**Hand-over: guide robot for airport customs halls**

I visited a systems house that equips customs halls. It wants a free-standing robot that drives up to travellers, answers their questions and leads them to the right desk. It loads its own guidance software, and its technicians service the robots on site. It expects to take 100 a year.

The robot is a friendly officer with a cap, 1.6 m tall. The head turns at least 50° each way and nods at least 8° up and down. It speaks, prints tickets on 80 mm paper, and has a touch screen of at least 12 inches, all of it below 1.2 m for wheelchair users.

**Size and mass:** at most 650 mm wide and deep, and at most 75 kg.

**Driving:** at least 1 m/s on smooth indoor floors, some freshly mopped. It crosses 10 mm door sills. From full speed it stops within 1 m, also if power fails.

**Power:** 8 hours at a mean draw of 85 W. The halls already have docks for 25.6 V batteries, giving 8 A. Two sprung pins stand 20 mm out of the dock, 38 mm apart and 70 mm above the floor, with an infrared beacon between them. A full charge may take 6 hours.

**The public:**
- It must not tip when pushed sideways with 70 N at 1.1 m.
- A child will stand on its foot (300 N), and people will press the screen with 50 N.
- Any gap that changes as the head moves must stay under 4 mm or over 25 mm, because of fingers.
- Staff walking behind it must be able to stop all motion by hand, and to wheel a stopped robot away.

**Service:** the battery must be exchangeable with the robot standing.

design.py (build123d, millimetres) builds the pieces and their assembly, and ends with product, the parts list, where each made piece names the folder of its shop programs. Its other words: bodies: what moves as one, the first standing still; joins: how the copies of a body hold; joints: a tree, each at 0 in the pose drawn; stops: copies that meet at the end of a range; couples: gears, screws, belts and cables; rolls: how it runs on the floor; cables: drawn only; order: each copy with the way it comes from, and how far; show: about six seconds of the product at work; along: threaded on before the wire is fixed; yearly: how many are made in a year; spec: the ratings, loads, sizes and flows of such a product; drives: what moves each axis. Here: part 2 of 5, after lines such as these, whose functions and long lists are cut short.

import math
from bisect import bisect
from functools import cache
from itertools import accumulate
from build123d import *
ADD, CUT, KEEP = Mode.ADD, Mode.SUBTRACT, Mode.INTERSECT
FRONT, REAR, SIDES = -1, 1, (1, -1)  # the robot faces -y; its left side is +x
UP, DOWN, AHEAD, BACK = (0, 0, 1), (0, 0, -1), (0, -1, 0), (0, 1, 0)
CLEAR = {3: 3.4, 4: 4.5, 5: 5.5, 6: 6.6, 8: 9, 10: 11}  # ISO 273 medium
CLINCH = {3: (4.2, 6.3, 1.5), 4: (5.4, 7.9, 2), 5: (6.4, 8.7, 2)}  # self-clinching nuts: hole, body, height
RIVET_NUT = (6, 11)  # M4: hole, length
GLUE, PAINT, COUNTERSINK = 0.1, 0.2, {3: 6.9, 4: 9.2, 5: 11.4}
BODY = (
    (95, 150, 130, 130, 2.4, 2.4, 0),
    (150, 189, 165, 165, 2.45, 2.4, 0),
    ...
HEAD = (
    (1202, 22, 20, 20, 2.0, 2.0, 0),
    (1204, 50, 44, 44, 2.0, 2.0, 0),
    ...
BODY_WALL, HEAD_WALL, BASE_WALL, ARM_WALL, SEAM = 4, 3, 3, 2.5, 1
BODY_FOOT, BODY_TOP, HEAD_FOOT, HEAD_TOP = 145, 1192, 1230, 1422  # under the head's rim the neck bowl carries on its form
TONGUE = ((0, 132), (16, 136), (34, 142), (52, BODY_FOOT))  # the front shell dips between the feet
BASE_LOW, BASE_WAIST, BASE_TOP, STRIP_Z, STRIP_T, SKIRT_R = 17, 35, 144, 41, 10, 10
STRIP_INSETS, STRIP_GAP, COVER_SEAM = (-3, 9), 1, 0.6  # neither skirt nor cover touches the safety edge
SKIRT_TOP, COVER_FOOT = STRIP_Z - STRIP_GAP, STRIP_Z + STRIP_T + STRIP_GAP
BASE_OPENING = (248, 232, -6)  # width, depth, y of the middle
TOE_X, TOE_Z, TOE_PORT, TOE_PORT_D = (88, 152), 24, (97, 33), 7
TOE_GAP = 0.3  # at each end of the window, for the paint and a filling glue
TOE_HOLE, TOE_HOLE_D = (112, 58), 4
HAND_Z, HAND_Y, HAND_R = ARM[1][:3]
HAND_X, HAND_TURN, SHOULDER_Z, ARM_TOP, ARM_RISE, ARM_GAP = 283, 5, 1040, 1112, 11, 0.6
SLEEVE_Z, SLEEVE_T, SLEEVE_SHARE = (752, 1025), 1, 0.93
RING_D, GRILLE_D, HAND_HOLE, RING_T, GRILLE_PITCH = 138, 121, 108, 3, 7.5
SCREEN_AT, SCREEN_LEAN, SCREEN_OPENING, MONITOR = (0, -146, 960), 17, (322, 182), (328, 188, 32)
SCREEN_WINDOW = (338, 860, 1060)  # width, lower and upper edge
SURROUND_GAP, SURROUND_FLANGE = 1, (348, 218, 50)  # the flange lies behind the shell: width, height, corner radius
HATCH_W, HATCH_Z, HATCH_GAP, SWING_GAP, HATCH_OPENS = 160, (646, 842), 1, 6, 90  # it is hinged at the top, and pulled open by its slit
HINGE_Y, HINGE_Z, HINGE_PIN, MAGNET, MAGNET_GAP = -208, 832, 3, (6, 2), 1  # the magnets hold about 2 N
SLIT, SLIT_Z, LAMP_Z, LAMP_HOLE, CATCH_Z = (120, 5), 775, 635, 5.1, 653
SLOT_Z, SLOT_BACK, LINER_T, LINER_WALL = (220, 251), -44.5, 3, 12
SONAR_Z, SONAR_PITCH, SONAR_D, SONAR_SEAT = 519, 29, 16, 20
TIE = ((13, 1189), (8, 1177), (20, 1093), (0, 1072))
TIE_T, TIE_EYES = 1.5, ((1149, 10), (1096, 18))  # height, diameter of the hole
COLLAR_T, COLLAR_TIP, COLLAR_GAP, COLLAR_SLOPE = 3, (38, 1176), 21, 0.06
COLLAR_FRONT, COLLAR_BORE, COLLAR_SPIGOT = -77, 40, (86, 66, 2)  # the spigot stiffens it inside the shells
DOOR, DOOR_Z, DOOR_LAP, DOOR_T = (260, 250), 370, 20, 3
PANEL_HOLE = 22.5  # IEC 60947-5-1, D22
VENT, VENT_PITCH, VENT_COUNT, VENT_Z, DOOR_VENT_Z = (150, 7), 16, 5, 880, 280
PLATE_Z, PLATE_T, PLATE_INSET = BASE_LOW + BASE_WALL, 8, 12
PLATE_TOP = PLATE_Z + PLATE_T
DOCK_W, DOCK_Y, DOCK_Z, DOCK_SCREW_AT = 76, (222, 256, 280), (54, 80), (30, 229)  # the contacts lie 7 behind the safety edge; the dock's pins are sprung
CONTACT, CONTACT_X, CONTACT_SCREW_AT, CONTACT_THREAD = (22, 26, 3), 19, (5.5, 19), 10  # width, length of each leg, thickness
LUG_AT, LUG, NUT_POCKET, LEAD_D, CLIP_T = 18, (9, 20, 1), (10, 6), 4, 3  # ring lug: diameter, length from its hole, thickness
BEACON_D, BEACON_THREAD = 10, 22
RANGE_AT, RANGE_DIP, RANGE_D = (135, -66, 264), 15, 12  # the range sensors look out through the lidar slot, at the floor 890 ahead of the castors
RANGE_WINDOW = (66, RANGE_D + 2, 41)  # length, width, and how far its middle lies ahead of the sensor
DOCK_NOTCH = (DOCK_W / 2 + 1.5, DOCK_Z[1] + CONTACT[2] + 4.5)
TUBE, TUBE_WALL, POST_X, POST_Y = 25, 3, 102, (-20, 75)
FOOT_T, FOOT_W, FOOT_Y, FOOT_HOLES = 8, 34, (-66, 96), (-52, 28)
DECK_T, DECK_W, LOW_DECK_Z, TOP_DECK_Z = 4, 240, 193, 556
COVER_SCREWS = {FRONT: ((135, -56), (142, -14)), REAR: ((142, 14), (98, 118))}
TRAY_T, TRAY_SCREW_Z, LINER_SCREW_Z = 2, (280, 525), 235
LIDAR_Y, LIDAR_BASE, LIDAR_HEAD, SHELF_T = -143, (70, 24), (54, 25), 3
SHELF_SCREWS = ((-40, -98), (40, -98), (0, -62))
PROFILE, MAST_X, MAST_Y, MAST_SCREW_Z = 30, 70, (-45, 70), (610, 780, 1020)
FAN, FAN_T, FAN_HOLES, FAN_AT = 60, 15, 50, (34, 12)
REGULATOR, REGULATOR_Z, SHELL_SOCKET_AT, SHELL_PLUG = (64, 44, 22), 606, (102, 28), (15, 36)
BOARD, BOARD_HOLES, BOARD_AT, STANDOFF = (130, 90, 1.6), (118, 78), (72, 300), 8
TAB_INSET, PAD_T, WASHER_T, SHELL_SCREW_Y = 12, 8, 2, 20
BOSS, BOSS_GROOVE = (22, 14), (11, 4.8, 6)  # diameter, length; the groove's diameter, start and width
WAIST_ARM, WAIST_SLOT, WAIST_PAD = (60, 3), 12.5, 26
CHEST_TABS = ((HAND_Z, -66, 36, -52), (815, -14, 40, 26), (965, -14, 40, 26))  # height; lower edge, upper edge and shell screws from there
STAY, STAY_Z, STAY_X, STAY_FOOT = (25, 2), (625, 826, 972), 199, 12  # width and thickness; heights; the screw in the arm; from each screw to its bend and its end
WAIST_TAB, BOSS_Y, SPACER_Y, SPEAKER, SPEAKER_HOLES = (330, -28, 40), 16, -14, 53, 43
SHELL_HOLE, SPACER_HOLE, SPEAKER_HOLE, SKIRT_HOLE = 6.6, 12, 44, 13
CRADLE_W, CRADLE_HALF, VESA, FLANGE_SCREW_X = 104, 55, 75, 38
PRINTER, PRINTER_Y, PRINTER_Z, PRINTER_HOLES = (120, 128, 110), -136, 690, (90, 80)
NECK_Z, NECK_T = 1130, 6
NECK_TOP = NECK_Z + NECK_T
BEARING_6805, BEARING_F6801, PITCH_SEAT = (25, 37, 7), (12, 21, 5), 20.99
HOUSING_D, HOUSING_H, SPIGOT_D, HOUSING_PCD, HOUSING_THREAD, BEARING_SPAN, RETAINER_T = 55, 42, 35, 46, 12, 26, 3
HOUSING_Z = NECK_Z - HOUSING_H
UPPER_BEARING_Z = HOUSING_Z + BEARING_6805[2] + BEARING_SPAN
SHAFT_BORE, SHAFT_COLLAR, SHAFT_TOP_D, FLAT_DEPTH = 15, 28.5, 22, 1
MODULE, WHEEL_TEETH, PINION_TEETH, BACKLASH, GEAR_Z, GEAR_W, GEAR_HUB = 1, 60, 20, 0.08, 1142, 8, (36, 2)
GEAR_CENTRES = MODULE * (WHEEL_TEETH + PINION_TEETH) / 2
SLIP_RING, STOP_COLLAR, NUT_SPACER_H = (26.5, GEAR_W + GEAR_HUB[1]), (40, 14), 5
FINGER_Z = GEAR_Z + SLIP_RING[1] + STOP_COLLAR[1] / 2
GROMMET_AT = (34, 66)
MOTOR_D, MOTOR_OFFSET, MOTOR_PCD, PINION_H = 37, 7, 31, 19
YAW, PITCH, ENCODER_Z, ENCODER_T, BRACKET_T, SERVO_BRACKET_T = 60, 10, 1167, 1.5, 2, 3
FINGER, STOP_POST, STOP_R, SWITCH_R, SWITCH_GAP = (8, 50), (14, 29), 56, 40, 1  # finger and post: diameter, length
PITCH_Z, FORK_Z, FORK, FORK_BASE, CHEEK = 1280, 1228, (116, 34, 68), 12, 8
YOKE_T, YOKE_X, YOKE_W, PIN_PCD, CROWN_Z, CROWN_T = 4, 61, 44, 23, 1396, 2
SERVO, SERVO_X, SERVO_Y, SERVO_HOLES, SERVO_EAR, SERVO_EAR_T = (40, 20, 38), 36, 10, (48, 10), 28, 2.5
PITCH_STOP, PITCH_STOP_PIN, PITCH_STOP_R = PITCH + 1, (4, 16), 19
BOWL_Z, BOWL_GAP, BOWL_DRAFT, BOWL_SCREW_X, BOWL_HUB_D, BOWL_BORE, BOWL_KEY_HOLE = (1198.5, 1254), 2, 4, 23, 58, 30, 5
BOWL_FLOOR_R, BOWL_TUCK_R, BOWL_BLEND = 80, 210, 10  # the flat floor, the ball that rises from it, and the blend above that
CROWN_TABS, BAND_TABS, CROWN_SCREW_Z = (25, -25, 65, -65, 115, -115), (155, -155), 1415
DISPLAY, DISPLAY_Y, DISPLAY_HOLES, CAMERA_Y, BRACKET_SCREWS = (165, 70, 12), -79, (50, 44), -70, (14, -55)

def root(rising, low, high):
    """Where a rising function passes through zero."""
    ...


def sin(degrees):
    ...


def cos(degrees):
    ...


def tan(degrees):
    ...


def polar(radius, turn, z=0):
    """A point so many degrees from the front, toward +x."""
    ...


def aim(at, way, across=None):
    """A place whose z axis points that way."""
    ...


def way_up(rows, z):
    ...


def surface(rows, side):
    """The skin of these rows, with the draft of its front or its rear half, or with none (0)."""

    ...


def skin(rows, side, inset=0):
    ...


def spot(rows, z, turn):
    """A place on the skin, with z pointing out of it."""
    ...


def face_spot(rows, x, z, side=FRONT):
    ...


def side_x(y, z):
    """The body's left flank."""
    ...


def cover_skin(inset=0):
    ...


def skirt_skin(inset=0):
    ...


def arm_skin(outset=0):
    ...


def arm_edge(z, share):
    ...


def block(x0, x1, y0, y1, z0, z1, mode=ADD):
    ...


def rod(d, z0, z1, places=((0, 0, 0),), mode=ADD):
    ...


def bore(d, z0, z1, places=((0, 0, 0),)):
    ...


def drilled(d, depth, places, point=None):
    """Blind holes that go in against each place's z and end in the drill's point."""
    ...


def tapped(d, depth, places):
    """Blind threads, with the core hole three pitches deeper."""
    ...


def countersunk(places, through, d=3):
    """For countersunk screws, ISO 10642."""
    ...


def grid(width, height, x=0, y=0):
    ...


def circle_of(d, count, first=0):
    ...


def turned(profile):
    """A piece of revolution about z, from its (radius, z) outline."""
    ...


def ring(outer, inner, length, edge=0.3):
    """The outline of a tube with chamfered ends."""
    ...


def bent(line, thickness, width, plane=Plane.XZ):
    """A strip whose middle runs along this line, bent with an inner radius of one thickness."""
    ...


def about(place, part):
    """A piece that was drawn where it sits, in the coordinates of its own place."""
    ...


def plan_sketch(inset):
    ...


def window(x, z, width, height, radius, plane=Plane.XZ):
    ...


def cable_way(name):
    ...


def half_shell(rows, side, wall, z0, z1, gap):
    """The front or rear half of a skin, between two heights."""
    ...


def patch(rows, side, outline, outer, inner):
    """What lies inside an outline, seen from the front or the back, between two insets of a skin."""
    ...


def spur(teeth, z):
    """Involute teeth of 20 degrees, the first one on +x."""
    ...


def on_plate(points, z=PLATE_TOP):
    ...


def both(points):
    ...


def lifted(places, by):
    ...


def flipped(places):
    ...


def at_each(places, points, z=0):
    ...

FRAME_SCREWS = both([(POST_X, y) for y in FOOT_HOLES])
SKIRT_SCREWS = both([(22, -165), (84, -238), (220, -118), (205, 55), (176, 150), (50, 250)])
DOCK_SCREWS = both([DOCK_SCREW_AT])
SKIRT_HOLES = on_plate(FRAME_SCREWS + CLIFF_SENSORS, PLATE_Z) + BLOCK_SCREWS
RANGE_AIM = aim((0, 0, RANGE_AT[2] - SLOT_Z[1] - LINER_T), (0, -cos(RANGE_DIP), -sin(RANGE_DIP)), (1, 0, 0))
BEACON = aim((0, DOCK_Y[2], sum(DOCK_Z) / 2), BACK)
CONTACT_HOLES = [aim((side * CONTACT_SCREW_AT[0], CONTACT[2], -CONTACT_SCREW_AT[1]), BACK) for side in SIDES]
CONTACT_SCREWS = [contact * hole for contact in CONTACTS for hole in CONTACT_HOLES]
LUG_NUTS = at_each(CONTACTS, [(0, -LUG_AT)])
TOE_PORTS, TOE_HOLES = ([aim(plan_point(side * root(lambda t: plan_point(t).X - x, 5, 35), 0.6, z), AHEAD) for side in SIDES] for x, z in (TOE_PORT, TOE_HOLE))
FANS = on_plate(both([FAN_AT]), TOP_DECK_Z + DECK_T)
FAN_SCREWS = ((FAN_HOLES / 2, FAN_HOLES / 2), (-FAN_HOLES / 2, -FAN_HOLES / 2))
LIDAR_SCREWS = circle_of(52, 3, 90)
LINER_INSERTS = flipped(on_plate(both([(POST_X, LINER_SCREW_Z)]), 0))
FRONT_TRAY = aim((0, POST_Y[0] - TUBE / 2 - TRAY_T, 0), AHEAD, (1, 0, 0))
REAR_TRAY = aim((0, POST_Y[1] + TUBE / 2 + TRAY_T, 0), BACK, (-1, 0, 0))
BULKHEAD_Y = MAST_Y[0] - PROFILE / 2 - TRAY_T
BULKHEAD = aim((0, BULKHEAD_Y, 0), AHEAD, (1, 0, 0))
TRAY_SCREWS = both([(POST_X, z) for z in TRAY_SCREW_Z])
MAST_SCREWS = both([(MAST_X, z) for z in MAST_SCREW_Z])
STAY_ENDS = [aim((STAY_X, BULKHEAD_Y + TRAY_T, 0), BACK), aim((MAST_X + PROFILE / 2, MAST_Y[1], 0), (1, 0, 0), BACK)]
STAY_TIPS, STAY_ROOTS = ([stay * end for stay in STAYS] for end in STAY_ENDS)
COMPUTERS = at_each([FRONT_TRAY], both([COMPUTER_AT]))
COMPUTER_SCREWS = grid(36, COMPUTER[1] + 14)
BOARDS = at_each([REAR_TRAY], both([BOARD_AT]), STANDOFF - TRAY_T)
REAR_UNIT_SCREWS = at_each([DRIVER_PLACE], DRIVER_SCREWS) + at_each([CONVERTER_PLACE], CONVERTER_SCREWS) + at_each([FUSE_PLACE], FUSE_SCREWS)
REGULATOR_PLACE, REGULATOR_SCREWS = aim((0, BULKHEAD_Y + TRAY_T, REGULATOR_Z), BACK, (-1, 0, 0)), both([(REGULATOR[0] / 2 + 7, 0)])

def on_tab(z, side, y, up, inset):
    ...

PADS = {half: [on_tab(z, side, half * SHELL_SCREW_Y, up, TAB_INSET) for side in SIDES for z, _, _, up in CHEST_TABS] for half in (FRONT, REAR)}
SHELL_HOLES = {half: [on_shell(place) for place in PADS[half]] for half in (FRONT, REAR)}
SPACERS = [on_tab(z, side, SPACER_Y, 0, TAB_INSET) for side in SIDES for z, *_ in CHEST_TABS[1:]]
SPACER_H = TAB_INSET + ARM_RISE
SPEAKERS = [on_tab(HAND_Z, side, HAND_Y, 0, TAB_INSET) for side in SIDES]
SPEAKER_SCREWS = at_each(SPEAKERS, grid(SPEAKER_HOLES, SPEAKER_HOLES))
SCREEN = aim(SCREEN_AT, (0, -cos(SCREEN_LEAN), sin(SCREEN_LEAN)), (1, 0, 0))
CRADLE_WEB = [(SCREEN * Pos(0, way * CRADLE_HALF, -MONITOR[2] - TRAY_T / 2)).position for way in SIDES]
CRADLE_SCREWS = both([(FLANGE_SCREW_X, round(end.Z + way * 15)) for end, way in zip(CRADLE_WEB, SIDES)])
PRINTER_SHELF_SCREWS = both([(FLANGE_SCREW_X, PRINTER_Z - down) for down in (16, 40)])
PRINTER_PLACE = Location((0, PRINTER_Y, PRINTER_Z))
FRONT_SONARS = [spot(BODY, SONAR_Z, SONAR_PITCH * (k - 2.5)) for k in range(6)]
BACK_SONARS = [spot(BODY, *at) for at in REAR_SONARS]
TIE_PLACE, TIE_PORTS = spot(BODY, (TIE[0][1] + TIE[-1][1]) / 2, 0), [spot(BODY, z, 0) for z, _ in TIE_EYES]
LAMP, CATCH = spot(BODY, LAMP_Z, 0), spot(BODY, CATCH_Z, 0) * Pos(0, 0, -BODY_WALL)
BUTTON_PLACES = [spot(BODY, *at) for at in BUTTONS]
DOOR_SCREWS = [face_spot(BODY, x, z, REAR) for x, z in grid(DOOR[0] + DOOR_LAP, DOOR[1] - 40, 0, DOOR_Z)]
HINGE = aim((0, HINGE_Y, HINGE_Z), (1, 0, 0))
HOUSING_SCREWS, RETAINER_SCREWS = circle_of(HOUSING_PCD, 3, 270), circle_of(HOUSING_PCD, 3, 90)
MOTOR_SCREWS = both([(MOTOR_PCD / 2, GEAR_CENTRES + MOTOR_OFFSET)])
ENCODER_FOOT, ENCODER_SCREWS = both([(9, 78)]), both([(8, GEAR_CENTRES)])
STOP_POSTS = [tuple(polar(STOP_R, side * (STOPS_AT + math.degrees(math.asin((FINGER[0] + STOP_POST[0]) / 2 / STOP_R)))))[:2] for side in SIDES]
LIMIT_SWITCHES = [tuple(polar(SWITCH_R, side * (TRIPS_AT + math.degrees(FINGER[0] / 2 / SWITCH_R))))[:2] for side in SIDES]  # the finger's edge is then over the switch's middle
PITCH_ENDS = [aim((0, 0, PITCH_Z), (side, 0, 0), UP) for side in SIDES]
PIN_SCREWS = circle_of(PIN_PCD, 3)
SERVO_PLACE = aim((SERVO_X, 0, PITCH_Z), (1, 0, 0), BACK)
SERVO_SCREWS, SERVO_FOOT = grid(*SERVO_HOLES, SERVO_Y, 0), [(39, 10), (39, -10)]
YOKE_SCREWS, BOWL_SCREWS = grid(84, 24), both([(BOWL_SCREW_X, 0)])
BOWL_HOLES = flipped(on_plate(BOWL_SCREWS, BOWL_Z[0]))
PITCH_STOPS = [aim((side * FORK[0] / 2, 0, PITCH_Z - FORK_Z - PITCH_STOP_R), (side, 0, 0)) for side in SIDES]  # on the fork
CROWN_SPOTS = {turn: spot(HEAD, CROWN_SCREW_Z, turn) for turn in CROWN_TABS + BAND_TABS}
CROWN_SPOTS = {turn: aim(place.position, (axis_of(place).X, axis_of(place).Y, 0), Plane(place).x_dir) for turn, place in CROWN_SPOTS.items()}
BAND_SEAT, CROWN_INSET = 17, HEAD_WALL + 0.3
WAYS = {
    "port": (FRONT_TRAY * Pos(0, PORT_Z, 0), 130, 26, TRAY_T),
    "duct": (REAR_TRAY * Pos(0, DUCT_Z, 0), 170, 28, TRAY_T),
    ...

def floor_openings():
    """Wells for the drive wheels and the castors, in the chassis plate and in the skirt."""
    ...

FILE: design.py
@cache
def make_dock_block():
    (near, step, far), (low, high), bend = DOCK_Y, DOCK_Z, CONTACT[2]
    with BuildPart() as dock:
        with BuildSketch(Plane.YZ):
            Polygon((near, PLATE_TOP), (step, PLATE_TOP), (step, low), (far, low), (far, high - bend), (far - bend, high - bend), (far - bend, high), (near, high), align=None)
        extrude(amount=DOCK_W / 2, both=True)
        bore(CLEAR[5], PLATE_TOP, high, DOCK_SCREWS)
        drilled(*NUT_POCKET, LUG_NUTS)
        bore(BEACON_D, -BEACON_THREAD, 0, [BEACON])  # M10 x 1
        bore(BEACON_D - 1, near - far, 0, [BEACON])
        tapped(3, CONTACT_THREAD, lifted(CONTACT_SCREWS, -CONTACT[2]))
    return dock.part


@cache
def make_dock_contact():
    """An angle: one leg meets the dock's pin, and the lead's ring lug is screwed onto the other."""
    width, leg, t = CONTACT
    with BuildPart() as contact:
        add(bent([(t / 2, -leg), (t / 2, t / 2), (-leg, t / 2)], t, width, Plane.YZ))
        countersunk(CONTACT_HOLES, t)
        bore(CLINCH[4][0], 0, t, [(0, -LUG_AT)])
    return contact.part


# ================================================================== base shells
@cache
def skirt_blank():
    with BuildPart() as tray:
        block(-350, 350, -350, 350, 0, SKIRT_TOP)
        add(skirt_skin(), mode=KEEP)
        add(skirt_skin(BASE_WALL), mode=CUT)
    return tray.part


@cache
def make_base_skirt():
    with BuildPart() as skirt:
        add(skirt_blank())
        extrude(floor_openings(), amount=PLATE_Z + 1, mode=CUT)
        bore(CLEAR[5], 0, PLATE_TOP, SKIRT_SCREWS)
        bore(SKIRT_HOLE, -BASE_WALL - 1, 1, SKIRT_HOLES)
        for side in SIDES:
            block(side * TOE_X[0], side * TOE_X[1], -300, -245, TOE_Z, STRIP_Z, CUT)
    return skirt.part


@cache
def make_toe_window_left():
    port = TOE_PORTS[0].position
    with BuildPart() as pane:
        block(TOE_X[0] + TOE_GAP, TOE_X[1] - TOE_GAP, -300, -245, TOE_Z + GLUE, SKIRT_TOP)
        extrude(plan_sketch(BASE_WALL + 1), amount=STRIP_Z, dir=UP, mode=CUT)
        block(TOE_X[0] + TOE_GAP, port.X + 8, port.Y - 5, port.Y + 11, PLATE_TOP + 0.4, SKIRT_TOP)
        add(skirt_skin(), mode=KEEP)
        bore(TOE_PORT_D, -15, 10, TOE_PORTS[:1])
    return pane.part


@cache
def make_toe_window_right():
    return mirror(make_toe_window_left(), Plane.YZ)


@cache
def make_base_strip():
    with BuildPart() as strip:
        extrude(plan_sketch(STRIP_INSETS[0]), amount=STRIP_T, dir=UP)
        extrude(plan_sketch(STRIP_INSETS[1]), amount=STRIP_T, dir=UP, mode=CUT)
    return strip.part


def cover_opening():
    return window(0, BASE_OPENING[2], *BASE_OPENING[:2], 14, Plane.XY)


@cache
def cover_blank():
    with BuildPart() as cover:
        block(-350, 350, -350, 350, COVER_FOOT, BASE_TOP + 1)
        add(cover_skin(), mode=KEEP)
        add(cover_skin(BASE_WALL), mode=CUT)
    return cover.part


def cover_half(side):
    """The halves part in line with the body's seam and slide off the wheels."""
    with BuildPart() as cover:
        add(cover_blank())
        block(-350, 350, side * COVER_SEAM / 2, -side * 350, 0, BASE_TOP + 1, CUT)
        extrude(cover_opening(), amount=BASE_TOP + 1, mode=CUT)
        bore(CLEAR[4], BASE_TOP - 10, BASE_TOP, both(COVER_SCREWS[side]))
    return cover.part


@cache
def make_base_cover_front():
    with BuildPart() as cover:
        add(cover_half(FRONT))
        bore(TOE_HOLE_D, -9, 3, TOE_HOLES)
    return cover.part


@cache
def make_base_cover_rear():
    with BuildPart() as cover:
        add(cover_half(REAR))
        block(-DOCK_NOTCH[0], DOCK_NOTCH[0], 225, 300, 0, DOCK_NOTCH[1], CUT)
    return cover.part


# ================================================================== welded lower frame
@cache
def make_foot_bar():
    with BuildPart() as bar:
        with BuildSketch():
            with Locations((0, sum(FOOT_Y) / 2)):
                RectangleRounded(FOOT_W, FOOT_Y[1] - FOOT_Y[0], 4)
        extrude(amount=FOOT_T)
        bore(CLEAR[8], 0, FOOT_T, [(0, y) for y in FOOT_HOLES])
    return bar.part


@cache
def make_frame_post():
    foot = PLATE_TOP + FOOT_T
    with BuildPart() as post:
        with BuildSketch():
            RectangleRounded(TUBE, TUBE, TUBE_WALL + 1)
            RectangleRounded(TUBE - 2 * TUBE_WALL, TUBE - 2 * TUBE_WALL, 1, mode=CUT)
        extrude(amount=TOP_DECK_Z - foot)
        bore(RIVET_NUT[0], 0, TUBE, [aim((0, 0, z - foot), AHEAD) for z in TRAY_SCREW_Z])
        bore(CLEAR[4], -TUBE, TUBE, [aim((0, 0, LINER_SCREW_Z - foot), AHEAD)])
    return post.part


@cache
def make_waist_plate():
    with BuildPart() as plate:
        with BuildSketch() as plan:
            Polygon((92, -72), (140, -72), (152, -40), (152, 36), (130, 84), (102, 125), (92, 125), align=None)
            fillet(plan.vertices(), 4)
            with Locations(*[(POST_X, y) for y in POST_Y]):
                RectangleRounded(TUBE + 0.4, TUBE + 0.4, 2, mode=CUT)
            with Locations(*[(POST_X - 4, y) for y in FOOT_HOLES]):
                SlotOverall(32, 22, mode=CUT)
        extrude(amount=DECK_T)
        bore(4, 0, DECK_T, COVER_SCREWS[FRONT] + COVER_SCREWS[REAR])
    return plate.part


@cache
def make_low_deck():
    with BuildPart() as deck:
        with BuildSketch():
            with Locations((0, -7)):
                RectangleRounded(DECK_W, 206, 12)
            with Locations(*both([(POST_X, y) for y in POST_Y])):
                RectangleRounded(TUBE + 0.4, TUBE + 0.4, 2, mode=CUT)
            with Locations((0, 28)):
                RectangleRounded(224, 52, 12, mode=CUT)
        extrude(amount=DECK_T)
        bore(4, 0, DECK_T, SHELF_SCREWS)
        bore(16, 0, DECK_T, FRAME_SCREWS[::2])  # for the key
    return deck.part


@cache
def make_top_deck():
    with BuildPart() as deck:
        with BuildSketch():
            with Locations((0, sum(FOOT_Y) / 2)):
                RectangleRounded(DECK_W, FOOT_Y[1] - FOOT_Y[0], 12)
            with Locations(*both([FAN_AT])):
                Circle(FAN / 2 - 3, mode=CUT)
            with Locations(tuple(WAYS["deck"][0].position)[:2]):
                SlotOverall(*WAYS["deck"][1:3], mode=CUT)
        extrude(amount=DECK_T)
        bore(CLEAR[8], 0, DECK_T, both([(MAST_X, y) for y in MAST_Y]))
        bore(4, -DECK_T - TOP_DECK_Z, -TOP_DECK_Z, at_each(FANS, FAN_SCREWS))
        bore(12, 0, DECK_T, [SHELL_SOCKET_AT])  # M12 x 1, IEC 61076-2-101
    return deck.part


@cache
def make_waist_arm():
    """The grooved bosses of both body shells slide into its slots, from the front and from the back, as far as their ends."""
    (z, low, high), (width, t) = WAIST_TAB, WAIST_ARM
    knee, tip = (on_tab(z, 1, 0, up, TAB_INSET + t / 2).position for up in (low, high))
    x, half, mouth = POST_X + (TUBE + t) / 2, WAIST_SLOT / 2, width / 2
    with BuildPart() as arm:
        add(bent([(x, knee.Z - 28), (x, knee.Z), (knee.X, knee.Z), (tip.X, tip.Z)], t, width))
        with BuildSketch(Plane(on_tab(z, 1, 0, 0, TAB_INSET))):
            with Locations((mouth, 0)):
                SlotCenterToCenter(2 * (mouth - BOSS_Y) + SEAM / 2, WAIST_SLOT)
            Polygon((mouth - 6, -half), (mouth, -half - 3), (mouth, half + 3), (mouth - 6, half), align=None)
            mirror(about=Plane.YZ)
        extrude(amount=-t, mode=CUT)
    return arm.part


# ================================================================== lidar
@cache
def make_lidar_shelf():
    with BuildPart() as shelf:
        with BuildSketch() as plan:
            Polygon((-28, -174), (28, -174), (52, -125), (52, -50), (-52, -50), (-52, -125), align=None)
            fillet(plan.vertices(), 8)
        extrude(amount=SHELF_T)
        bore(CLEAR[4], 0, SHELF_T, SHELF_SCREWS)
        bore(CLEAR[3], 0, SHELF_T, [(x, y + LIDAR_Y) for x, y in LIDAR_SCREWS])
    return shelf.part


def liner_sheet(z):
    """Floor or roof of the lidar slot: it ends just inside the front shell."""
    back = SLOT_BACK + LINER_WALL
    rim = lambda turn: (spot(BODY, z, turn) * Pos(0, 0, -BODY_WALL - 0.8)).position
    last = root(lambda turn: rim(turn).Y - back, 0, 89)
    with BuildSketch() as sheet:
        with BuildLine():
            edge = Spline(*[tuple(rim(last * k / 12))[:2] for k in range(-12, 13)])
            Line(edge @ 1, edge @ 0)
        make_face()
    return sheet.sketch


@cache
def make_liner_floor():
    with BuildPart() as floor:
        extrude(liner_sheet(SLOT_Z[0] - LINER_T - 2), amount=LINER_T, dir=UP)
        bore(LIDAR_BASE[0] + 2, 0, LINER_T, [(0, LIDAR_Y)])
    return floor.part


@cache
def make_liner_roof():
    with BuildPart() as roof:
        extrude(liner_sheet(SLOT_Z[1] - 2), amount=LINER_T, dir=UP)
        with BuildSketch(), Locations(*both([(RANGE_AT[0], RANGE_AT[1] - RANGE_WINDOW[2])])):
            SlotOverall(*RANGE_WINDOW[:2], rotation=90)  # for the range sensors
        extrude(amount=LINER_T, mode=CUT)
    return roof.part

@cache
def make_range_mount():
    """Its hood closes the window in the liner's roof"""
    length, width, ahead = RANGE_WINDOW
    with BuildPart() as mount:
        block(-width / 2 - 3, width / 2 + 3, -ahead - length / 2 - 3, 18, 0, 26)
        block(-width / 2, width / 2, -ahead - length / 2, -3, 0, 23, mode=CUT)
        bore(RANGE_D + 0.3, -30, 8, [RANGE_AIM])
    return mount.part


@cache
def make_liner_wall():
    low, high = (side_x(SLOT_BACK, z) - BODY_WALL - 1.5 for z in SLOT_Z)
    with BuildPart() as wall:
        with BuildSketch():
            Polygon((-low, SLOT_Z[0]), (low, SLOT_Z[0]), (high, SLOT_Z[1]), (-high, SLOT_Z[1]), align=None)
        extrude(amount=LINER_WALL)
        drilled(5, 8, LINER_INSERTS)
    return wall.part


# ================================================================== trays and upper frame
def ribs(face, tabs, inset, root_x):
    """Arms from an upright sheet to both flanks, each ending in a tab that is bent back along the shell."""
    middle = face.position.Y + TRAY_T / 2
    with BuildPart() as arms:
        for side in SIDES:
            for z, low, high, *_ in tabs:
                ends = [on_tab(z, side, 0, up, inset + 14).position for up in (low, high)]
                corners = [(side * root_x, ends[0].Z), *[(end.X, end.Z) for end in ends], (side * root_x, ends[1].Z)]
                with BuildSketch(Plane(face)):
                    Polygon(*corners[::side], align=None)
                extrude(amount=-TRAY_T)
                with Locations(on_tab(z, side, 0, (low + high) / 2, inset + TRAY_T / 2)):
                    add(bent([(side * middle, -13), (side * middle, 0), (side * 34, 0)], TRAY_T, high - low))
    return arms.part


@cache
def make_computer_tray():
    with BuildPart() as tray:
        with BuildSketch(Plane(FRONT_TRAY)):
            with Locations((0, 405)):
                RectangleRounded(250, 276, 8)
        extrude(amount=-TRAY_T)
        cable_way("port")
        bore(CLEAR[4], -TRAY_T, 0, at_each([FRONT_TRAY], TRAY_SCREWS))
        bore(CLINCH[4][0], -TRAY_T, 0, at_each(COMPUTERS, COMPUTER_SCREWS))
    return tray.part


@cache
def make_board_tray():
    y = REAR_TRAY.position.Y - TRAY_T / 2
    with BuildPart() as tray:
        with Locations((0, 0, 375)):
            add(bent([(-146, y + 20), (-146, y), (146, y), (146, y + 20)], TRAY_T, 336, Plane.XY))
        cable_way("duct")
        cable_way("low")
        bore(CLEAR[4], -TRAY_T, 0, at_each([REAR_TRAY], TRAY_SCREWS))
        bore(CLINCH[4][0], -TRAY_T, 0, REAR_UNIT_SCREWS)
        bore(4.2, -STANDOFF, 0, at_each(BOARDS, grid(*BOARD_HOLES)))
    return tray.part


def bare_board():
    with BuildPart() as board:
        with BuildSketch():
            Rectangle(*BOARD[:2])
        extrude(amount=BOARD[2])
        bore(3.2, 0, BOARD[2], grid(*BOARD_HOLES))
    return board.part


@cache
def make_power_board():
    return bare_board()


@cache
def make_controller_board():
    return bare_board()


# One side of a 30 x 30 profile with slot 8, from corner to corner.
MAST_SIDE = [(14, 15), (4.1, 15), (4.1, 12.8), (8.25, 12.8), (8.25, 10), (4.25, 6), (-4.25, 6), (-8.25, 10), (-8.25, 12.8), (-4.1, 12.8), (-4.1, 15), (-14, 15)]
MAST_OUTLINE = [(x * cos(turn) - y * sin(turn), x * sin(turn) + y * cos(turn)) for turn in (0, 90, 180, 270) for x, y in MAST_SIDE]
MAST_H, MAST_CORE, MAST_THREAD = NECK_Z - TOP_DECK_Z - DECK_T, 6.8, 20


@cache
def make_mast():
    with BuildPart() as mast:
        with BuildSketch():
            Polygon(*MAST_OUTLINE, align=None)
            Circle(MAST_CORE / 2, mode=CUT)
        extrude(amount=MAST_H)
        bore(8, 0, MAST_THREAD)
        bore(8, MAST_H - MAST_THREAD, MAST_H)
    return mast.part


@cache
def make_chest_bulkhead():
    with BuildPart() as sheet:
        with BuildSketch(Plane(BULKHEAD)):
            with Locations((0, 803)):
                RectangleRounded(190, 466, 8)
        extrude(amount=-TRAY_T)
        add(ribs(BULKHEAD, CHEST_TABS, TAB_INSET, 90))
        for z, height in ((775, 150), (950, 90)):
            extrude(window(0, z, 100, height, 15, Plane(BULKHEAD)), amount=-TRAY_T, mode=CUT)
        bore(CLEAR[6], -TRAY_T, 0, at_each([BULKHEAD], MAST_SCREWS))
        bore(CLEAR[4], -TRAY_T, 0, at_each([BULKHEAD], CRADLE_SCREWS + PRINTER_SHELF_SCREWS))
        bore(CLINCH[5][0], -TRAY_T, 0, PADS[FRONT] + PADS[REAR] + STAY_TIPS)
        bore(CLINCH[4][0], -TRAY_T, 0, at_each([REGULATOR_PLACE], REGULATOR_SCREWS))
        bore(CLINCH[3][0], -TRAY_T, 0, SPACERS + SPEAKER_SCREWS)
        bore(SPEAKER_HOLE, -TRAY_T, 0, SPEAKERS)
    return sheet.part


@cache
def make_arm_stay():
    """It props an arm of the bulkhead against the rear mast, so that the shells stand firm fore and aft."""
    width, t = STAY
    tip, foot = (end.position for end in lifted(STAY_ENDS, t / 2))
    with BuildPart() as stay:
        add(bent([(tip.X + STAY_FOOT, tip.Y), (tip.X - STAY_FOOT, tip.Y), (foot.X, foot.Y - STAY_FOOT), (foot.X, foot.Y + STAY_FOOT)], t, width, Plane.XY))
        for d, end in zip((5, 6), STAY_ENDS):
            bore(CLEAR[d], 0, t, [end])
    return stay.part


@cache
def make_screen_cradle():
    y, (top, low) = BULKHEAD_Y - TRAY_T / 2, CRADLE_WEB
    with BuildPart() as cradle:
        add(bent([(y, top.Z + 25), (y, top.Z), (top.Y, top.Z), (low.Y, low.Z), (y, low.Z), (y, low.Z - 25)], TRAY_T, CRADLE_W, Plane.YZ))
        bore(CLINCH[4][0], 0, TRAY_T, at_each([BULKHEAD], CRADLE_SCREWS))
        bore(CLEAR[4], -TRAY_T, 0, at_each([SCREEN], grid(VESA, VESA), -MONITOR[2]))  # VESA MIS-D 75
        cable_way("cradle")
    return cradle.part


@cache
def make_printer_shelf():
    y, z = BULKHEAD_Y - TRAY_T / 2, PRINTER_Z - TRAY_T / 2
    with BuildPart() as shelf:
        add(bent([(y, z - 50), (y, z), (PRINTER_Y - 54, z)], TRAY_T, PRINTER[0], Plane.YZ))
        bore(CLINCH[4][0], 0, TRAY_T, at_each([BULKHEAD], PRINTER_SHELF_SCREWS))
        bore(CLEAR[4], -TRAY_T, 0, at_each([PRINTER_PLACE], grid(*PRINTER_HOLES)))
    return shelf.part


def washer(d, hole, thickness):
    with BuildPart() as piece:
        rod(d, 0, thickness)
        bore(hole, 0, thickness)
    return piece.part


@cache
def make_damping_pad():
    return washer(20, 6.6, PAD_T)


@cache
def make_damping_washer():
    return washer(14, CLEAR[5], WASHER_T)


SHELL_BOSS, PANEL_SPACER = ring(BOSS[0], 3, BOSS[1]), ring(10, CLEAR[3], SPACER_H - 0.05)
SONAR_SLEEVE = [(SONAR_D / 2, -14), (SONAR_SEAT / 2 - 0.6, -14), (SONAR_SEAT / 2 - 0.1, -13.5), (SONAR_SEAT / 2 - 0.1, 0), (14, 0), (14, 1), (11, 2), (SONAR_D / 2, 2)]


@cache
def make_shell_boss():
    d, start, width = BOSS_GROOVE
    with BuildPart() as boss:
        add(turned(SHELL_BOSS))
        with Locations((0, 0, start)):
            add(washer(BOSS[0] + 2, d, width), mode=CUT)
    return boss.part


@cache
def make_panel_spacer():
    return turned(PANEL_SPACER)


@cache
def make_sonar_sleeve():
    return turned(SONAR_SLEEVE)


# ================================================================== body shells
def screen_window(gap=0):
    width, low, high = SCREEN_WINDOW
    return window(0, (low + high) / 2, width - 2 * gap, high - low - 2 * gap, 6 - gap)


def hatch_opening():
    low, high = HATCH_Z[0] - HATCH_GAP, HATCH_Z[1] + SWING_GAP
    return window(0, (low + high) / 2, HATCH_W + 2 * HATCH_GAP, high - low, 6)


def foot_trim():
    """What is trimmed off under the front shell."""
    with BuildSketch(Plane.XZ) as trim:
        with BuildLine():
            tongue = Spline(*[(-x, z) for x, z in TONGUE[:0:-1]], *TONGUE, tangents=[(1, 0), (1, 0)])
            Polyline(tongue @ 1, (250, BODY_FOOT), (250, 60), (-250, 60), (-250, BODY_FOOT), tongue @ 0)
        make_face()
    return trim.sketch


@cache
def front_blank():
    return half_shell(BODY, FRONT, BODY_WALL, TONGUE[0][1] - 1, BODY_TOP, SEAM)


@cache
def make_front_shell():
    with BuildPart() as shell:
        add(front_blank())
        for opening in (screen_window(), hatch_opening(), foot_trim()):
            extrude(opening, amount=300, dir=AHEAD, mode=CUT)
        block(-300, 300, -300, SLOT_BACK, *SLOT_Z, CUT)
        bore(SONAR_SEAT, -9, 3, FRONT_SONARS)
        bore(SHELL_HOLE, -9, 3, SHELL_HOLES[FRONT])
        bore(SPACER_HOLE, 0, 16, SPACERS)
        bore(SPEAKER_HOLE, 0, 16, SPEAKERS)
        bore(LAMP_HOLE, -9, 3, [LAMP])
        for place, (_, d) in zip(TIE_PORTS, TIE_EYES):
            bore(d, -9, 3, [place])
    return shell.part


def vents(z):
    return [window(0, z + VENT_PITCH * k, *VENT, VENT[1]) for k in range(VENT_COUNT)]


def door_opening():
    return window(0, DOOR_Z, *DOOR, 20)


@cache
def rear_blank():
    return half_shell(BODY, REAR, BODY_WALL, BODY_FOOT, BODY_TOP, SEAM)


@cache
def make_rear_shell():
    with BuildPart() as shell:
        add(rear_blank())
        for opening in (door_opening(), *vents(VENT_Z)):
            extrude(opening, amount=300, dir=BACK, mode=CUT)
        bore(SONAR_SEAT, -9, 3, BACK_SONARS)
        bore(SHELL_HOLE, -9, 3, SHELL_HOLES[REAR])
        bore(PANEL_HOLE, -9, 3, BUTTON_PLACES)
        bore(5, -9, 3, DOOR_SCREWS)
    return shell.part


def door_outline():
    return window(0, DOOR_Z, DOOR[0] + 2 * DOOR_LAP, DOOR[1] + 2 * DOOR_LAP, 8)


@cache
def make_service_door():
    with BuildPart() as door:
        add(patch(BODY, REAR, door_outline(), -DOOR_T - GLUE, -GLUE))
        for opening in vents(DOOR_VENT_Z):
            extrude(opening, amount=300, dir=BACK, mode=CUT)
        bore(CLEAR[4], -3, 8, DOOR_SCREWS)
    return door.part


@cache
def make_screen_surround():
    """A frame that lines the window, from the skin in to the glass. Its flange is bonded to the inside of the shell, and sets it flush."""
    (width, low, high), seat = SCREEN_WINDOW, BODY_WALL + GLUE
    with BuildPart() as funnel:
        with BuildSketch(Plane(SCREEN)):
            RectangleRounded(*SCREEN_OPENING, 2)
        with BuildSketch(Plane(SCREEN * Pos(0, -15, 56))):
            RectangleRounded(width, (high - low - 6) * cos(SCREEN_LEAN), 3)
        loft()
    with BuildPart() as flange:
        extrude(window(0, (low + high) / 2, *SURROUND_FLANGE), amount=300, dir=AHEAD)
        add(skin(BODY, FRONT, seat), mode=KEEP)
    with BuildPart() as frame:
        extrude(screen_window(SURROUND_GAP), amount=300, dir=AHEAD)
        add(skin(BODY, FRONT), mode=KEEP)
        add(flange.part)
        split(bisect_by=Plane(SCREEN).offset(0.5))
        add(funnel.part, mode=CUT)
    return about(SCREEN, frame.part)


def hatch_outline():
    return window(0, sum(HATCH_Z) / 2, HATCH_W, HATCH_Z[1] - HATCH_Z[0], 5)


def ticket_slit():
    return window(0, SLIT_Z, *SLIT, SLIT[1])


@cache
def make_hatch():
    with BuildPart() as hatch:
        add(patch(BODY, FRONT, hatch_outline(), 0, BODY_WALL))
        extrude(ticket_slit(), amount=300, dir=AHEAD, mode=CUT)
    return hatch.part


@cache
def make_hatch_knuckle():
    with BuildPart() as knuckle:
        block(-HATCH_W / 2 + 1, HATCH_W / 2 - 1, HINGE_Y - 20, HINGE_Y + 5, HINGE_Z - 14, HINGE_Z + 6)
        add(skin(BODY, FRONT, BODY_WALL + GLUE), mode=KEEP)
        drilled(HINGE_PIN + 0.3, 16, [HINGE * Rot(0, 90 - side * 90, 0) * Pos(0, 0, HATCH_W / 2 - 1) for side in SIDES])
    return knuckle.part


HATCH_FRAME_BACK = Plane(origin=(0, HINGE_Y + 6, HINGE_Z), x_dir=(1, 0, 0), z_dir=(0, -1, 0.11))


@cache
def make_hatch_frame():
    inner, outer = HATCH_W / 2 - 0.5, HATCH_W / 2 + 15
    with BuildPart() as frame:
        block(-outer, outer, -260, -180, HATCH_Z[0] - 5, HINGE_Z + 10)
        block(-inner - 2, inner + 2, -260, -180, CATCH_Z + 7, HINGE_Z + 10, CUT)
        for side in SIDES:
            block(side * inner, side * outer, HINGE_Y - 4, -180, HINGE_Z - 5, HINGE_Z + 5)
        split(bisect_by=HATCH_FRAME_BACK)
        add(skin(BODY, FRONT, BODY_WALL + GLUE), mode=KEEP)
        bore(HINGE_PIN + 0.3, -outer, outer, [HINGE])
        bore(MAGNET[0] + 2, -GLUE - MAGNET[1] - MAGNET_GAP / 2, 1, [CATCH])
        bore(MAGNET[0] + 0.3, -2 * GLUE - 2 * MAGNET[1] - MAGNET_GAP, 1, [CATCH])
    return about(HATCH_FRAME_BACK.location, frame.part)


def tie_outline():
    left = [tuple((TIE_PLACE.inverse() * face_spot(BODY, x, z)).position)[:2] for x, z in TIE]
    with BuildSketch() as outline:
        Polygon(*left[::-1], *[(-x, y) for x, y in left[:-1]], align=None)
        fillet(outline.vertices().group_by(Axis.Y)[-2], 4)
    return outline.sketch


def under_tie(inset):
    return skin(BODY, FRONT, inset).moved(TIE_PLACE.inverse())


TIE_HOLES = [TIE_PLACE.inverse() * place for place in TIE_PORTS]


@cache
def make_tie():
    with BuildPart() as tie:
        extrude(tie_outline(), amount=25, both=True)
        add(under_tie(-TIE_T - GLUE), mode=KEEP)
        add(under_tie(-GLUE), mode=CUT)
        for place, (_, d) in zip(TIE_HOLES, TIE_EYES):
            bore(d, -3, 5, [place])
    return tie.part


def collar_rim():
    """In plan, just outside the line along which the collar's lower edge lies on the shoulders."""
    def edge(turn):
        on_skin = lambda z: surface(BODY, 0)(way_up(BODY, z), turn)
        point = on_skin(root(lambda z: z - COLLAR_TIP[1] - COLLAR_SLOPE * (on_skin(z).Y + 92), 1160, 1200))
        return tuple(point + polar(COLLAR_T, turn))[:2]

    with BuildSketch() as rim:
        with BuildLine():
            Spline(*[edge(turn) for turn in range(0, 360, 15)], periodic=True)
        make_face()
    return rim.sketch


@cache
def collar_ring():
    """It closes the top of the body round the neck shaft, and lies on the shoulders."""
    (tip_x, tip_z), top = COLLAR_TIP, BODY_TOP + 2 * GLUE
    with BuildPart() as collar:
        block(-150, 150, -150, 150, tip_z, top)
        add(skin(BODY, 0, -2 * GLUE), mode=CUT)
        block(-150, 150, -150, 150, top, top + COLLAR_T)
        add(skin(BODY, 0, -COLLAR_T), mode=KEEP)
        split(bisect_by=Plane(origin=(0, -92, tip_z), x_dir=(1, 0, 0), z_dir=(0, -COLLAR_SLOPE, 1)))
        extrude(collar_rim(), amount=BODY_TOP + COLLAR_T + 1, dir=UP, mode=KEEP)
        with BuildSketch(Plane.XZ.offset(50)):
            Polygon((-tip_x, tip_z - 1), (tip_x, tip_z - 1), (COLLAR_GAP, top), (-COLLAR_GAP, top), align=None)
        extrude(amount=100, mode=CUT)
        block(-COLLAR_GAP, COLLAR_GAP, COLLAR_FRONT, -150, top - 1, top + COLLAR_T, CUT)
        with BuildSketch(Plane.XY.offset(top)):
            Ellipse(*COLLAR_SPIGOT[:2])
        extrude(amount=-COLLAR_SPIGOT[2])
        bore(COLLAR_BORE, tip_z, top + COLLAR_T)
    return collar.part


def collar_half(side):
    """Each half comes off with its shell, so that the head can stay on."""
    with BuildPart() as half:
        add(collar_ring())
        block(-150, 150, side * SEAM / 2, -side * 150, COLLAR_TIP[1] - 1, BODY_TOP + 2 * COLLAR_T, CUT)
    return half.part


@cache
def make_collar_front():
    return collar_half(FRONT)


@cache
def make_collar_rear():
    return collar_half(REAR)


def arm_outline():
    heights = [HAND_Z - HAND_R * cos(a) for a in range(0, 90, 15)] + [HAND_Z + (SHOULDER_Z - HAND_Z) * k / 12 for k in range(12)] + [SHOULDER_Z + (ARM_TOP - SHOULDER_Z) * sin(a) for a in range(0, 91, 15)]
    with BuildSketch(Plane.YZ.offset(140)) as outline:
        with BuildLine():
            Spline(*[arm_edge(z, 1) for z in heights], *[arm_edge(z, -1) for z in heights[-2:0:-1]], periodic=True)
        make_face()
    return outline.sketch


def sleeve_outline():
    heights = [SLEEVE_Z[0] + (SLEEVE_Z[1] - SLEEVE_Z[0]) * k / 6 for k in range(7)]
    with BuildSketch(Plane.YZ.offset(140)) as outline:
        with BuildLine():
            back, front = (Spline(*[arm_edge(z, way * SLEEVE_SHARE) for z in heights]) for way in SIDES)
            Line(back @ 0, front @ 0)
            Line(back @ 1, front @ 1)
        make_face()
    return outline.sketch


def hand_opening():
    with BuildSketch(Plane.YZ.offset(140)) as opening:
        with Locations((HAND_Y, HAND_Z)):
            Circle(HAND_HOLE / 2)
    return opening.sketch


@cache
def make_side_panel_left():
    with BuildPart() as panel:
        extrude(arm_outline(), amount=200, dir=(1, 0, 0))
        add(arm_skin(ARM_WALL), mode=KEEP)
        add(arm_skin(), mode=CUT)
        extrude(hand_opening(), amount=200, mode=CUT)
        countersunk(lifted(SPACERS[:2], SPACER_H + ARM_WALL), ARM_WALL + 1)
    return panel.part


@cache
def make_side_panel_right():
    return mirror(make_side_panel_left(), Plane.XZ)


@cache
def make_sleeve_left():
    """The grey insert, which covers the side panel's screws."""
    with BuildPart() as sleeve:
        extrude(sleeve_outline(), amount=200, dir=(1, 0, 0))
        add(arm_skin(ARM_WALL + GLUE + SLEEVE_T), mode=KEEP)
        add(arm_skin(ARM_WALL + GLUE), mode=CUT)
    return sleeve.part


@cache
def make_sleeve_right():
    return mirror(make_sleeve_left(), Plane.YZ)


@cache
def make_speaker_ring():
    return washer(RING_D, GRILLE_D + 0.4, RING_T)


@cache
def make_speaker_grille():
    with BuildPart() as grille:
        rod(GRILLE_D, 0, RING_T)
        bore(3.2, 0, RING_T, [(0, 0)] + [hole for k in range(1, 7) for hole in circle_of(2 * GRILLE_PITCH * k, 6 * k)])
    return grille.part


# ================================================================== neck
@cache
def make_neck_plate():
    with BuildPart() as plate:
        with BuildSketch():
            with Locations((0, sum(MAST_Y) / 2)):
                RectangleRounded(2 * MAST_X + PROFILE + 4, MAST_Y[1] - MAST_Y[0] + PROFILE + 4, 12)
        extrude(amount=NECK_T)
        for d, places in ((SPIGOT_D + 0.2, [(0, 0)]), (13, [(0, GEAR_CENTRES)]), (WAYS["neck"][1], [GROMMET_AT]), (CLEAR[8], both([(MAST_X, y) for y in MAST_Y])), (CLEAR[4], HOUSING_SCREWS),
                          (CLEAR[3], MOTOR_SCREWS), (3, ENCODER_FOOT), (6, STOP_POSTS), (8, LIMIT_SWITCHES)):
            bore(d, 0, NECK_T, places)
    return plate.part


STOP_POST_RING = ring(STOP_POST[0], CLEAR[6], STOP_POST[1])


@cache
def make_stop_post():
    return turned(STOP_POST_RING)


SEAT_H = UPPER_BEARING_Z + BEARING_6805[2] - HOUSING_Z
NECK_HOUSING = [(19, 0), (HOUSING_D / 2 - 0.5, 0), (HOUSING_D / 2, 0.5), (HOUSING_D / 2, HOUSING_H), (SPIGOT_D / 2, HOUSING_H), (SPIGOT_D / 2, HOUSING_H + NECK_T - 1),
                (SPIGOT_D / 2 - 0.5, HOUSING_H + NECK_T - 0.5), (15.5, HOUSING_H + NECK_T - 0.5), (15.5, SEAT_H + 1), (16.5, SEAT_H), (BEARING_6805[1] / 2, SEAT_H), (BEARING_6805[1] / 2, 0.5)]  # 6805 seats, K7, drawn at the nominal size


@cache
def make_neck_housing():
    with BuildPart() as housing:
        add(turned(NECK_HOUSING))
        tapped(4, HOUSING_THREAD, on_plate(HOUSING_SCREWS, HOUSING_H) + flipped(on_plate(RETAINER_SCREWS, 0)))
    return housing.part


@cache
def make_bearing_retainer():
    with BuildPart() as retainer:
        add(washer(HOUSING_D, 34, RETAINER_T))
        bore(CLEAR[4], 0, RETAINER_T, RETAINER_SCREWS)
    return retainer.part


INNER_SPACER, OUTER_SPACER = ring(SHAFT_COLLAR, BEARING_6805[0] + 0.1, BEARING_SPAN), ring(BEARING_6805[1] - 0.1, 33.4, BEARING_SPAN)
NUT_SPACER, NUT_Z = ring(SHAFT_COLLAR, BEARING_6805[0] + 0.1, NUT_SPACER_H), HOUSING_Z - NUT_SPACER_H


@cache
def make_nut_spacer():
    """It keeps the lock nut clear of the retainer and its screws."""
    return turned(NUT_SPACER)


@cache
def make_inner_spacer():
    return turned(INNER_SPACER)


@cache
def make_outer_spacer():
    return turned(OUTER_SPACER)


# The shaft ends in M25 x 1.5 for a KMK 5 lock nut. Its journal is k6 for the 6805 bearings, drawn at the nominal size
JOURNAL, SHAFT_LOW, SHAFT_TOP, THREAD_END = BEARING_6805[0] / 2, NUT_Z - 12, FORK_Z + FORK_BASE, NUT_Z - 1
COLLAR_Z = UPPER_BEARING_Z + BEARING_6805[2]
NECK_SHAFT = [(SHAFT_BORE / 2 + 1, SHAFT_LOW), (JOURNAL - 1.2, SHAFT_LOW), (JOURNAL, SHAFT_LOW + 1.2), (JOURNAL, COLLAR_Z), (SHAFT_COLLAR / 2, COLLAR_Z), (SHAFT_COLLAR / 2, GEAR_Z),
              (JOURNAL - 0.015, GEAR_Z), (JOURNAL - 0.015, FORK_Z - 0.5), (JOURNAL - 0.515, FORK_Z), (SHAFT_TOP_D / 2 - 0.015, FORK_Z), (SHAFT_TOP_D / 2 - 0.015, SHAFT_TOP - 0.5),
              (SHAFT_TOP_D / 2 - 0.515, SHAFT_TOP), (SHAFT_BORE / 2 + 1, SHAFT_TOP), (SHAFT_BORE / 2, SHAFT_TOP - 1), (SHAFT_BORE / 2, SHAFT_LOW + 1)]
THREAD_RELIEF = (22.7, 3)  # diameter, width
SHAFT_FLATS = ((FINGER_Z, JOURNAL - FLAT_DEPTH), (FORK_Z + FORK_BASE / 2, SHAFT_TOP_D / 2 - FLAT_DEPTH))  # height, distance from the axis
FLAT_W = 8


@cache
def make_neck_shaft():
    with BuildPart() as shaft:
        add(turned(NECK_SHAFT))
        with Locations((0, 0, THREAD_END)):
            add(washer(30, *THREAD_RELIEF), mode=CUT)
        for z, y in SHAFT_FLATS:
            block(-15, 15, y, 15, z - FLAT_W / 2, z + FLAT_W / 2, CUT)
    return shaft.part


def gear_blank(teeth, width, hub, height, hole):
    tip = MODULE * (teeth + 2) / 2
    return [(hole / 2 + 0.3, 0), (tip, 0), (tip, width), (hub / 2, width), (hub / 2, height - 0.5), (hub / 2 - 0.5, height), (hole / 2, height), (hole / 2, 0.3)]


WHEEL_BLANK = gear_blank(WHEEL_TEETH, GEAR_W, GEAR_HUB[0], SLIP_RING[1], SLIP_RING[0])
PINION_BLANK = gear_blank(PINION_TEETH, GEAR_W + 2, 16, PINION_H, 6)
PINION_SCREW_Z, FINGER_HOLE, PITCH_STOP_HOLE = 13.5, FINGER[0] - 0.02, PITCH_STOP_PIN[0] - 0.02


def gear(blank, teeth):
    with BuildPart() as wheel:
        extrude(spur(teeth, 0), amount=blank[2][1], dir=UP)
        rod(2 * blank[3][0] + 1, blank[2][1], blank[-2][1])
        add(turned([(r + (r == blank[1][0]), z) for r, z in blank]), mode=KEEP)
    return wheel.part


@cache
def make_yaw_wheel():
    """It sits on a tolerance ring, which slips before a hand that turns the head can strip the gearmotor."""
    return gear(WHEEL_BLANK, WHEEL_TEETH)


STOP_COLLAR_RING = ring(STOP_COLLAR[0], BEARING_6805[0], STOP_COLLAR[1])


@cache
def make_stop_collar():
    d, height = STOP_COLLAR
    with BuildPart() as collar:
        add(turned(STOP_COLLAR_RING))
        bore(6, 0, d, [aim((0, 0, height / 2), BACK)])
        bore(FINGER_HOLE, 0, d, [aim((0, 0, height / 2), AHEAD)])
    return collar.part


@cache
def make_yaw_pinion():
    with BuildPart() as pinion:
        add(gear(PINION_BLANK, PINION_TEETH))
        bore(3, 0, 10, [aim((0, 0, PINION_SCREW_Z), (1, 0, 0))])
    return pinion.part


@cache
def make_encoder_bracket():
    low, high = NECK_TOP + ENCODER_T / 2, ENCODER_Z + ENCODER_T / 2
    with BuildPart() as bracket:
        add(bent([(85, low), (68, low), (68, high), (28, high)], ENCODER_T, 30, Plane.YZ))
        bore(CLEAR[3], NECK_TOP, ENCODER_Z + ENCODER_T, ENCODER_FOOT + ENCODER_SCREWS)
    return bracket.part

@cache
def make_pitch_fork():
    width, depth, height = FORK
    with BuildPart() as fork:
        with BuildSketch(Plane.XZ) as front:
            Rectangle(width, height, align=(Align.CENTER, Align.MIN))
            with Locations((0, FORK_BASE)):
                Rectangle(width - 2 * CHEEK, height, align=(Align.CENTER, Align.MIN), mode=CUT)
            fillet(front.vertices().group_by(Axis.Y)[1], 5.5)
            fillet(front.vertices().group_by(Axis.Y)[0], 6)
        extrude(amount=depth / 2, both=True)
        bore(SHAFT_TOP_D, 0, FORK_BASE)
        bore(PITCH_SEAT, -width, width, [aim((0, 0, PITCH_Z - FORK_Z), (1, 0, 0))])  # F6801 seats, K7
        bore(5, 0, depth, [aim((0, 0, FORK_BASE / 2), BACK)])
        bore(4, 0, FORK_BASE, BOWL_SCREWS)
        bore(CLEAR[3], 0, FORK_BASE, SERVO_FOOT)
        bore(PITCH_STOP_HOLE, -CHEEK, 0, PITCH_STOPS)
    return fork.part


def head_rim(turn):
    """A point on the inner edge of the head's lower rim."""
    inside = lambda z: (spot(HEAD, z, turn) * Pos(0, 0, -HEAD_WALL)).position
    return inside(root(lambda z: inside(z).Z - HEAD_FOOT, HEAD_FOOT - 10, HEAD_FOOT + 10))


def bowl_form(inset, run_off=0):
    """What the head's rim sweeps about the pitch axis, tucked in underneath by a ball on the yaw axis."""
    low, high = BOWL_Z
    rim = [head_rim(turn) - polar(BOWL_GAP + inset, turn) for turn in range(-85, 86, 10)]
    with BuildPart() as form:
        with BuildSketch(Plane.XY.offset(PITCH_Z)):
            with BuildLine():
                edge = Spline(*[(point.X, math.hypot(point.Y, PITCH_Z - HEAD_FOOT)) for point in rim])
                tip = rim[-1].X + (edge @ 1).Y * tan(BOWL_DRAFT)
                Polyline(edge @ 1, (tip, 0), (-tip, 0), edge @ 0)
            make_face()
        revolve(axis=Axis((0, 0, PITCH_Z), (1, 0, 0)))
        with Locations((0, 0, low + math.sqrt(BOWL_TUCK_R**2 - BOWL_FLOOR_R**2))):
            Sphere(BOWL_TUCK_R - inset, mode=KEEP)
        block(-150, 150, -150, 150, low + inset, high + run_off, KEEP)
        fillet(form.faces().filter_by(GeomType.SPHERE).edges().filter_by(GeomType.CIRCLE, reverse=True), BOWL_BLEND - inset)
    return form.part


@cache
def make_neck_bowl():
    """The underside of the head, which turns but does not nod. The head's rim glides 2 over it and stays a finger's breadth from the collar."""
    low = BOWL_Z[0]
    with BuildPart() as bowl:
        add(bowl_form(0))
        add(bowl_form(HEAD_WALL), mode=CUT)
        bore(BOWL_BORE, low, low + HEAD_WALL)
        countersunk(BOWL_HOLES, HEAD_WALL + 1, 4)
        bore(BOWL_KEY_HOLE, BOWL_FLOOR_R, 150, [aim((0, 0, SHAFT_FLATS[1][0]), BACK)])  # for the key of the fork's set screw
    return bowl.part


HUB_H, HUB_R, HUB_SPIGOT = FORK_Z - BOWL_Z[0] - HEAD_WALL, BEARING_6805[0] / 2 + 0.1, BOWL_BORE / 2 - 0.2
BOWL_HUB = [(HUB_R + 0.5, -2.5), (HUB_SPIGOT - 0.5, -2.5), (HUB_SPIGOT, -2), (HUB_SPIGOT, 0), (BOWL_HUB_D / 2, 0), (BOWL_HUB_D / 2, HUB_H), (HUB_R, HUB_H), (HUB_R, -2)]


@cache
def make_bowl_hub():
    """It hangs the neck bowl under the fork, and centres it on the shaft."""
    with BuildPart() as hub:
        add(turned(BOWL_HUB))
        bore(CLEAR[4], 0, HUB_H, BOWL_SCREWS)
    return hub.part


@cache
def make_servo_bracket():
    t = SERVO_BRACKET_T
    x, z = SERVO_EAR - t / 2, FORK_Z + FORK_BASE + t / 2
    with BuildPart() as bracket:
        add(bent([(x + 17.5, z), (x, z), (x, z + 12)], t, FORK[1]))
        with BuildSketch(Plane.YZ.offset(SERVO_EAR - t)):
            Polygon((-17, z + 8), (17, z + 8), (41, PITCH_Z - 14), (41, PITCH_Z + 16), (-21, PITCH_Z + 16), (-21, PITCH_Z - 14), align=None)
            with Locations((SERVO_Y, PITCH_Z)):
                RectangleRounded(SERVO[0] + 1.4, SERVO[1] + 1.4, 1, mode=CUT)
        extrude(amount=t)
        bore(3, -20, 0, at_each([SERVO_PLACE], SERVO_SCREWS))
        bore(3, z - t, z + t, SERVO_FOOT)
    return bracket.part


PIN_FLANGE, PIN_FLANGE_T, PIN_TIP, PIN_SHOULDER = YOKE_X + YOKE_T, 3, SERVO_X + 3, FORK[0] / 2 + 1.1
PITCH_PIN = [(3.5, PIN_TIP), (5.5, PIN_TIP), (6, PIN_TIP + 0.5), (6, PIN_SHOULDER), (7, PIN_SHOULDER), (7, PIN_FLANGE), (15, PIN_FLANGE), (15, PIN_FLANGE + PIN_FLANGE_T), (3, PIN_FLANGE + PIN_FLANGE_T), (3, PIN_TIP + 0.5)]
PIN_SET_SCREW, PIN_SET_THREAD = PIN_TIP + 5, 4


@cache
def make_pitch_pin():
    with BuildPart() as pin:
        add(turned(PITCH_PIN))
        bore(CLEAR[3], PIN_FLANGE, PIN_FLANGE + PIN_FLANGE_T, PIN_SCREWS)
        bore(PIN_SET_THREAD, 0, 10, [aim((0, 0, PIN_SET_SCREW), (1, 0, 0))])
    return pin.part


@cache
def make_head_yoke():
    x, z = YOKE_X + YOKE_T / 2, CROWN_Z - YOKE_T / 2
    pin, notch = PITCH_Z - PITCH_STOP_R, PITCH_STOP_R * sin(PITCH_STOP) + PITCH_STOP_PIN[0] / 2
    with BuildPart() as yoke:
        add(bent([(-x, pin - 3), (-x, z), (x, z), (x, pin - 3)], YOKE_T, YOKE_W))
        block(-PIN_FLANGE, PIN_FLANGE, -notch, notch, pin - 3, pin + 3, CUT)  # its flanks meet the stop pins
        bore(14.5, YOKE_X, PIN_FLANGE, PITCH_ENDS)
        bore(3, YOKE_X, PIN_FLANGE, at_each(PITCH_ENDS, PIN_SCREWS))
        bore(4, CROWN_Z - YOKE_T, CROWN_Z, YOKE_SCREWS)
        cable_way("crown")
    return yoke.part


@cache
def make_crown_plate():
    low, tab = CROWN_Z + CROWN_T / 2 - CROWN_SCREW_Z, -CROWN_INSET - CROWN_T / 2
    with BuildPart() as crown:
        rod(184, CROWN_Z, CROWN_Z + CROWN_T, [(0, 4)])
        with Locations(*CROWN_SPOTS.values()):
            add(bent([(low, tab - 22), (low, tab), (6, tab)], CROWN_T, 12, Plane.YZ))
        bore(CLINCH[3][0], tab - 2, tab + 2, CROWN_SPOTS.values())
        cable_way("crown")
        for d, places in ((CLEAR[4], YOKE_SCREWS), (CLEAR[3], both([BRACKET_SCREWS]))):
            bore(d, CROWN_Z, CROWN_Z + CROWN_T, places)
    return crown.part
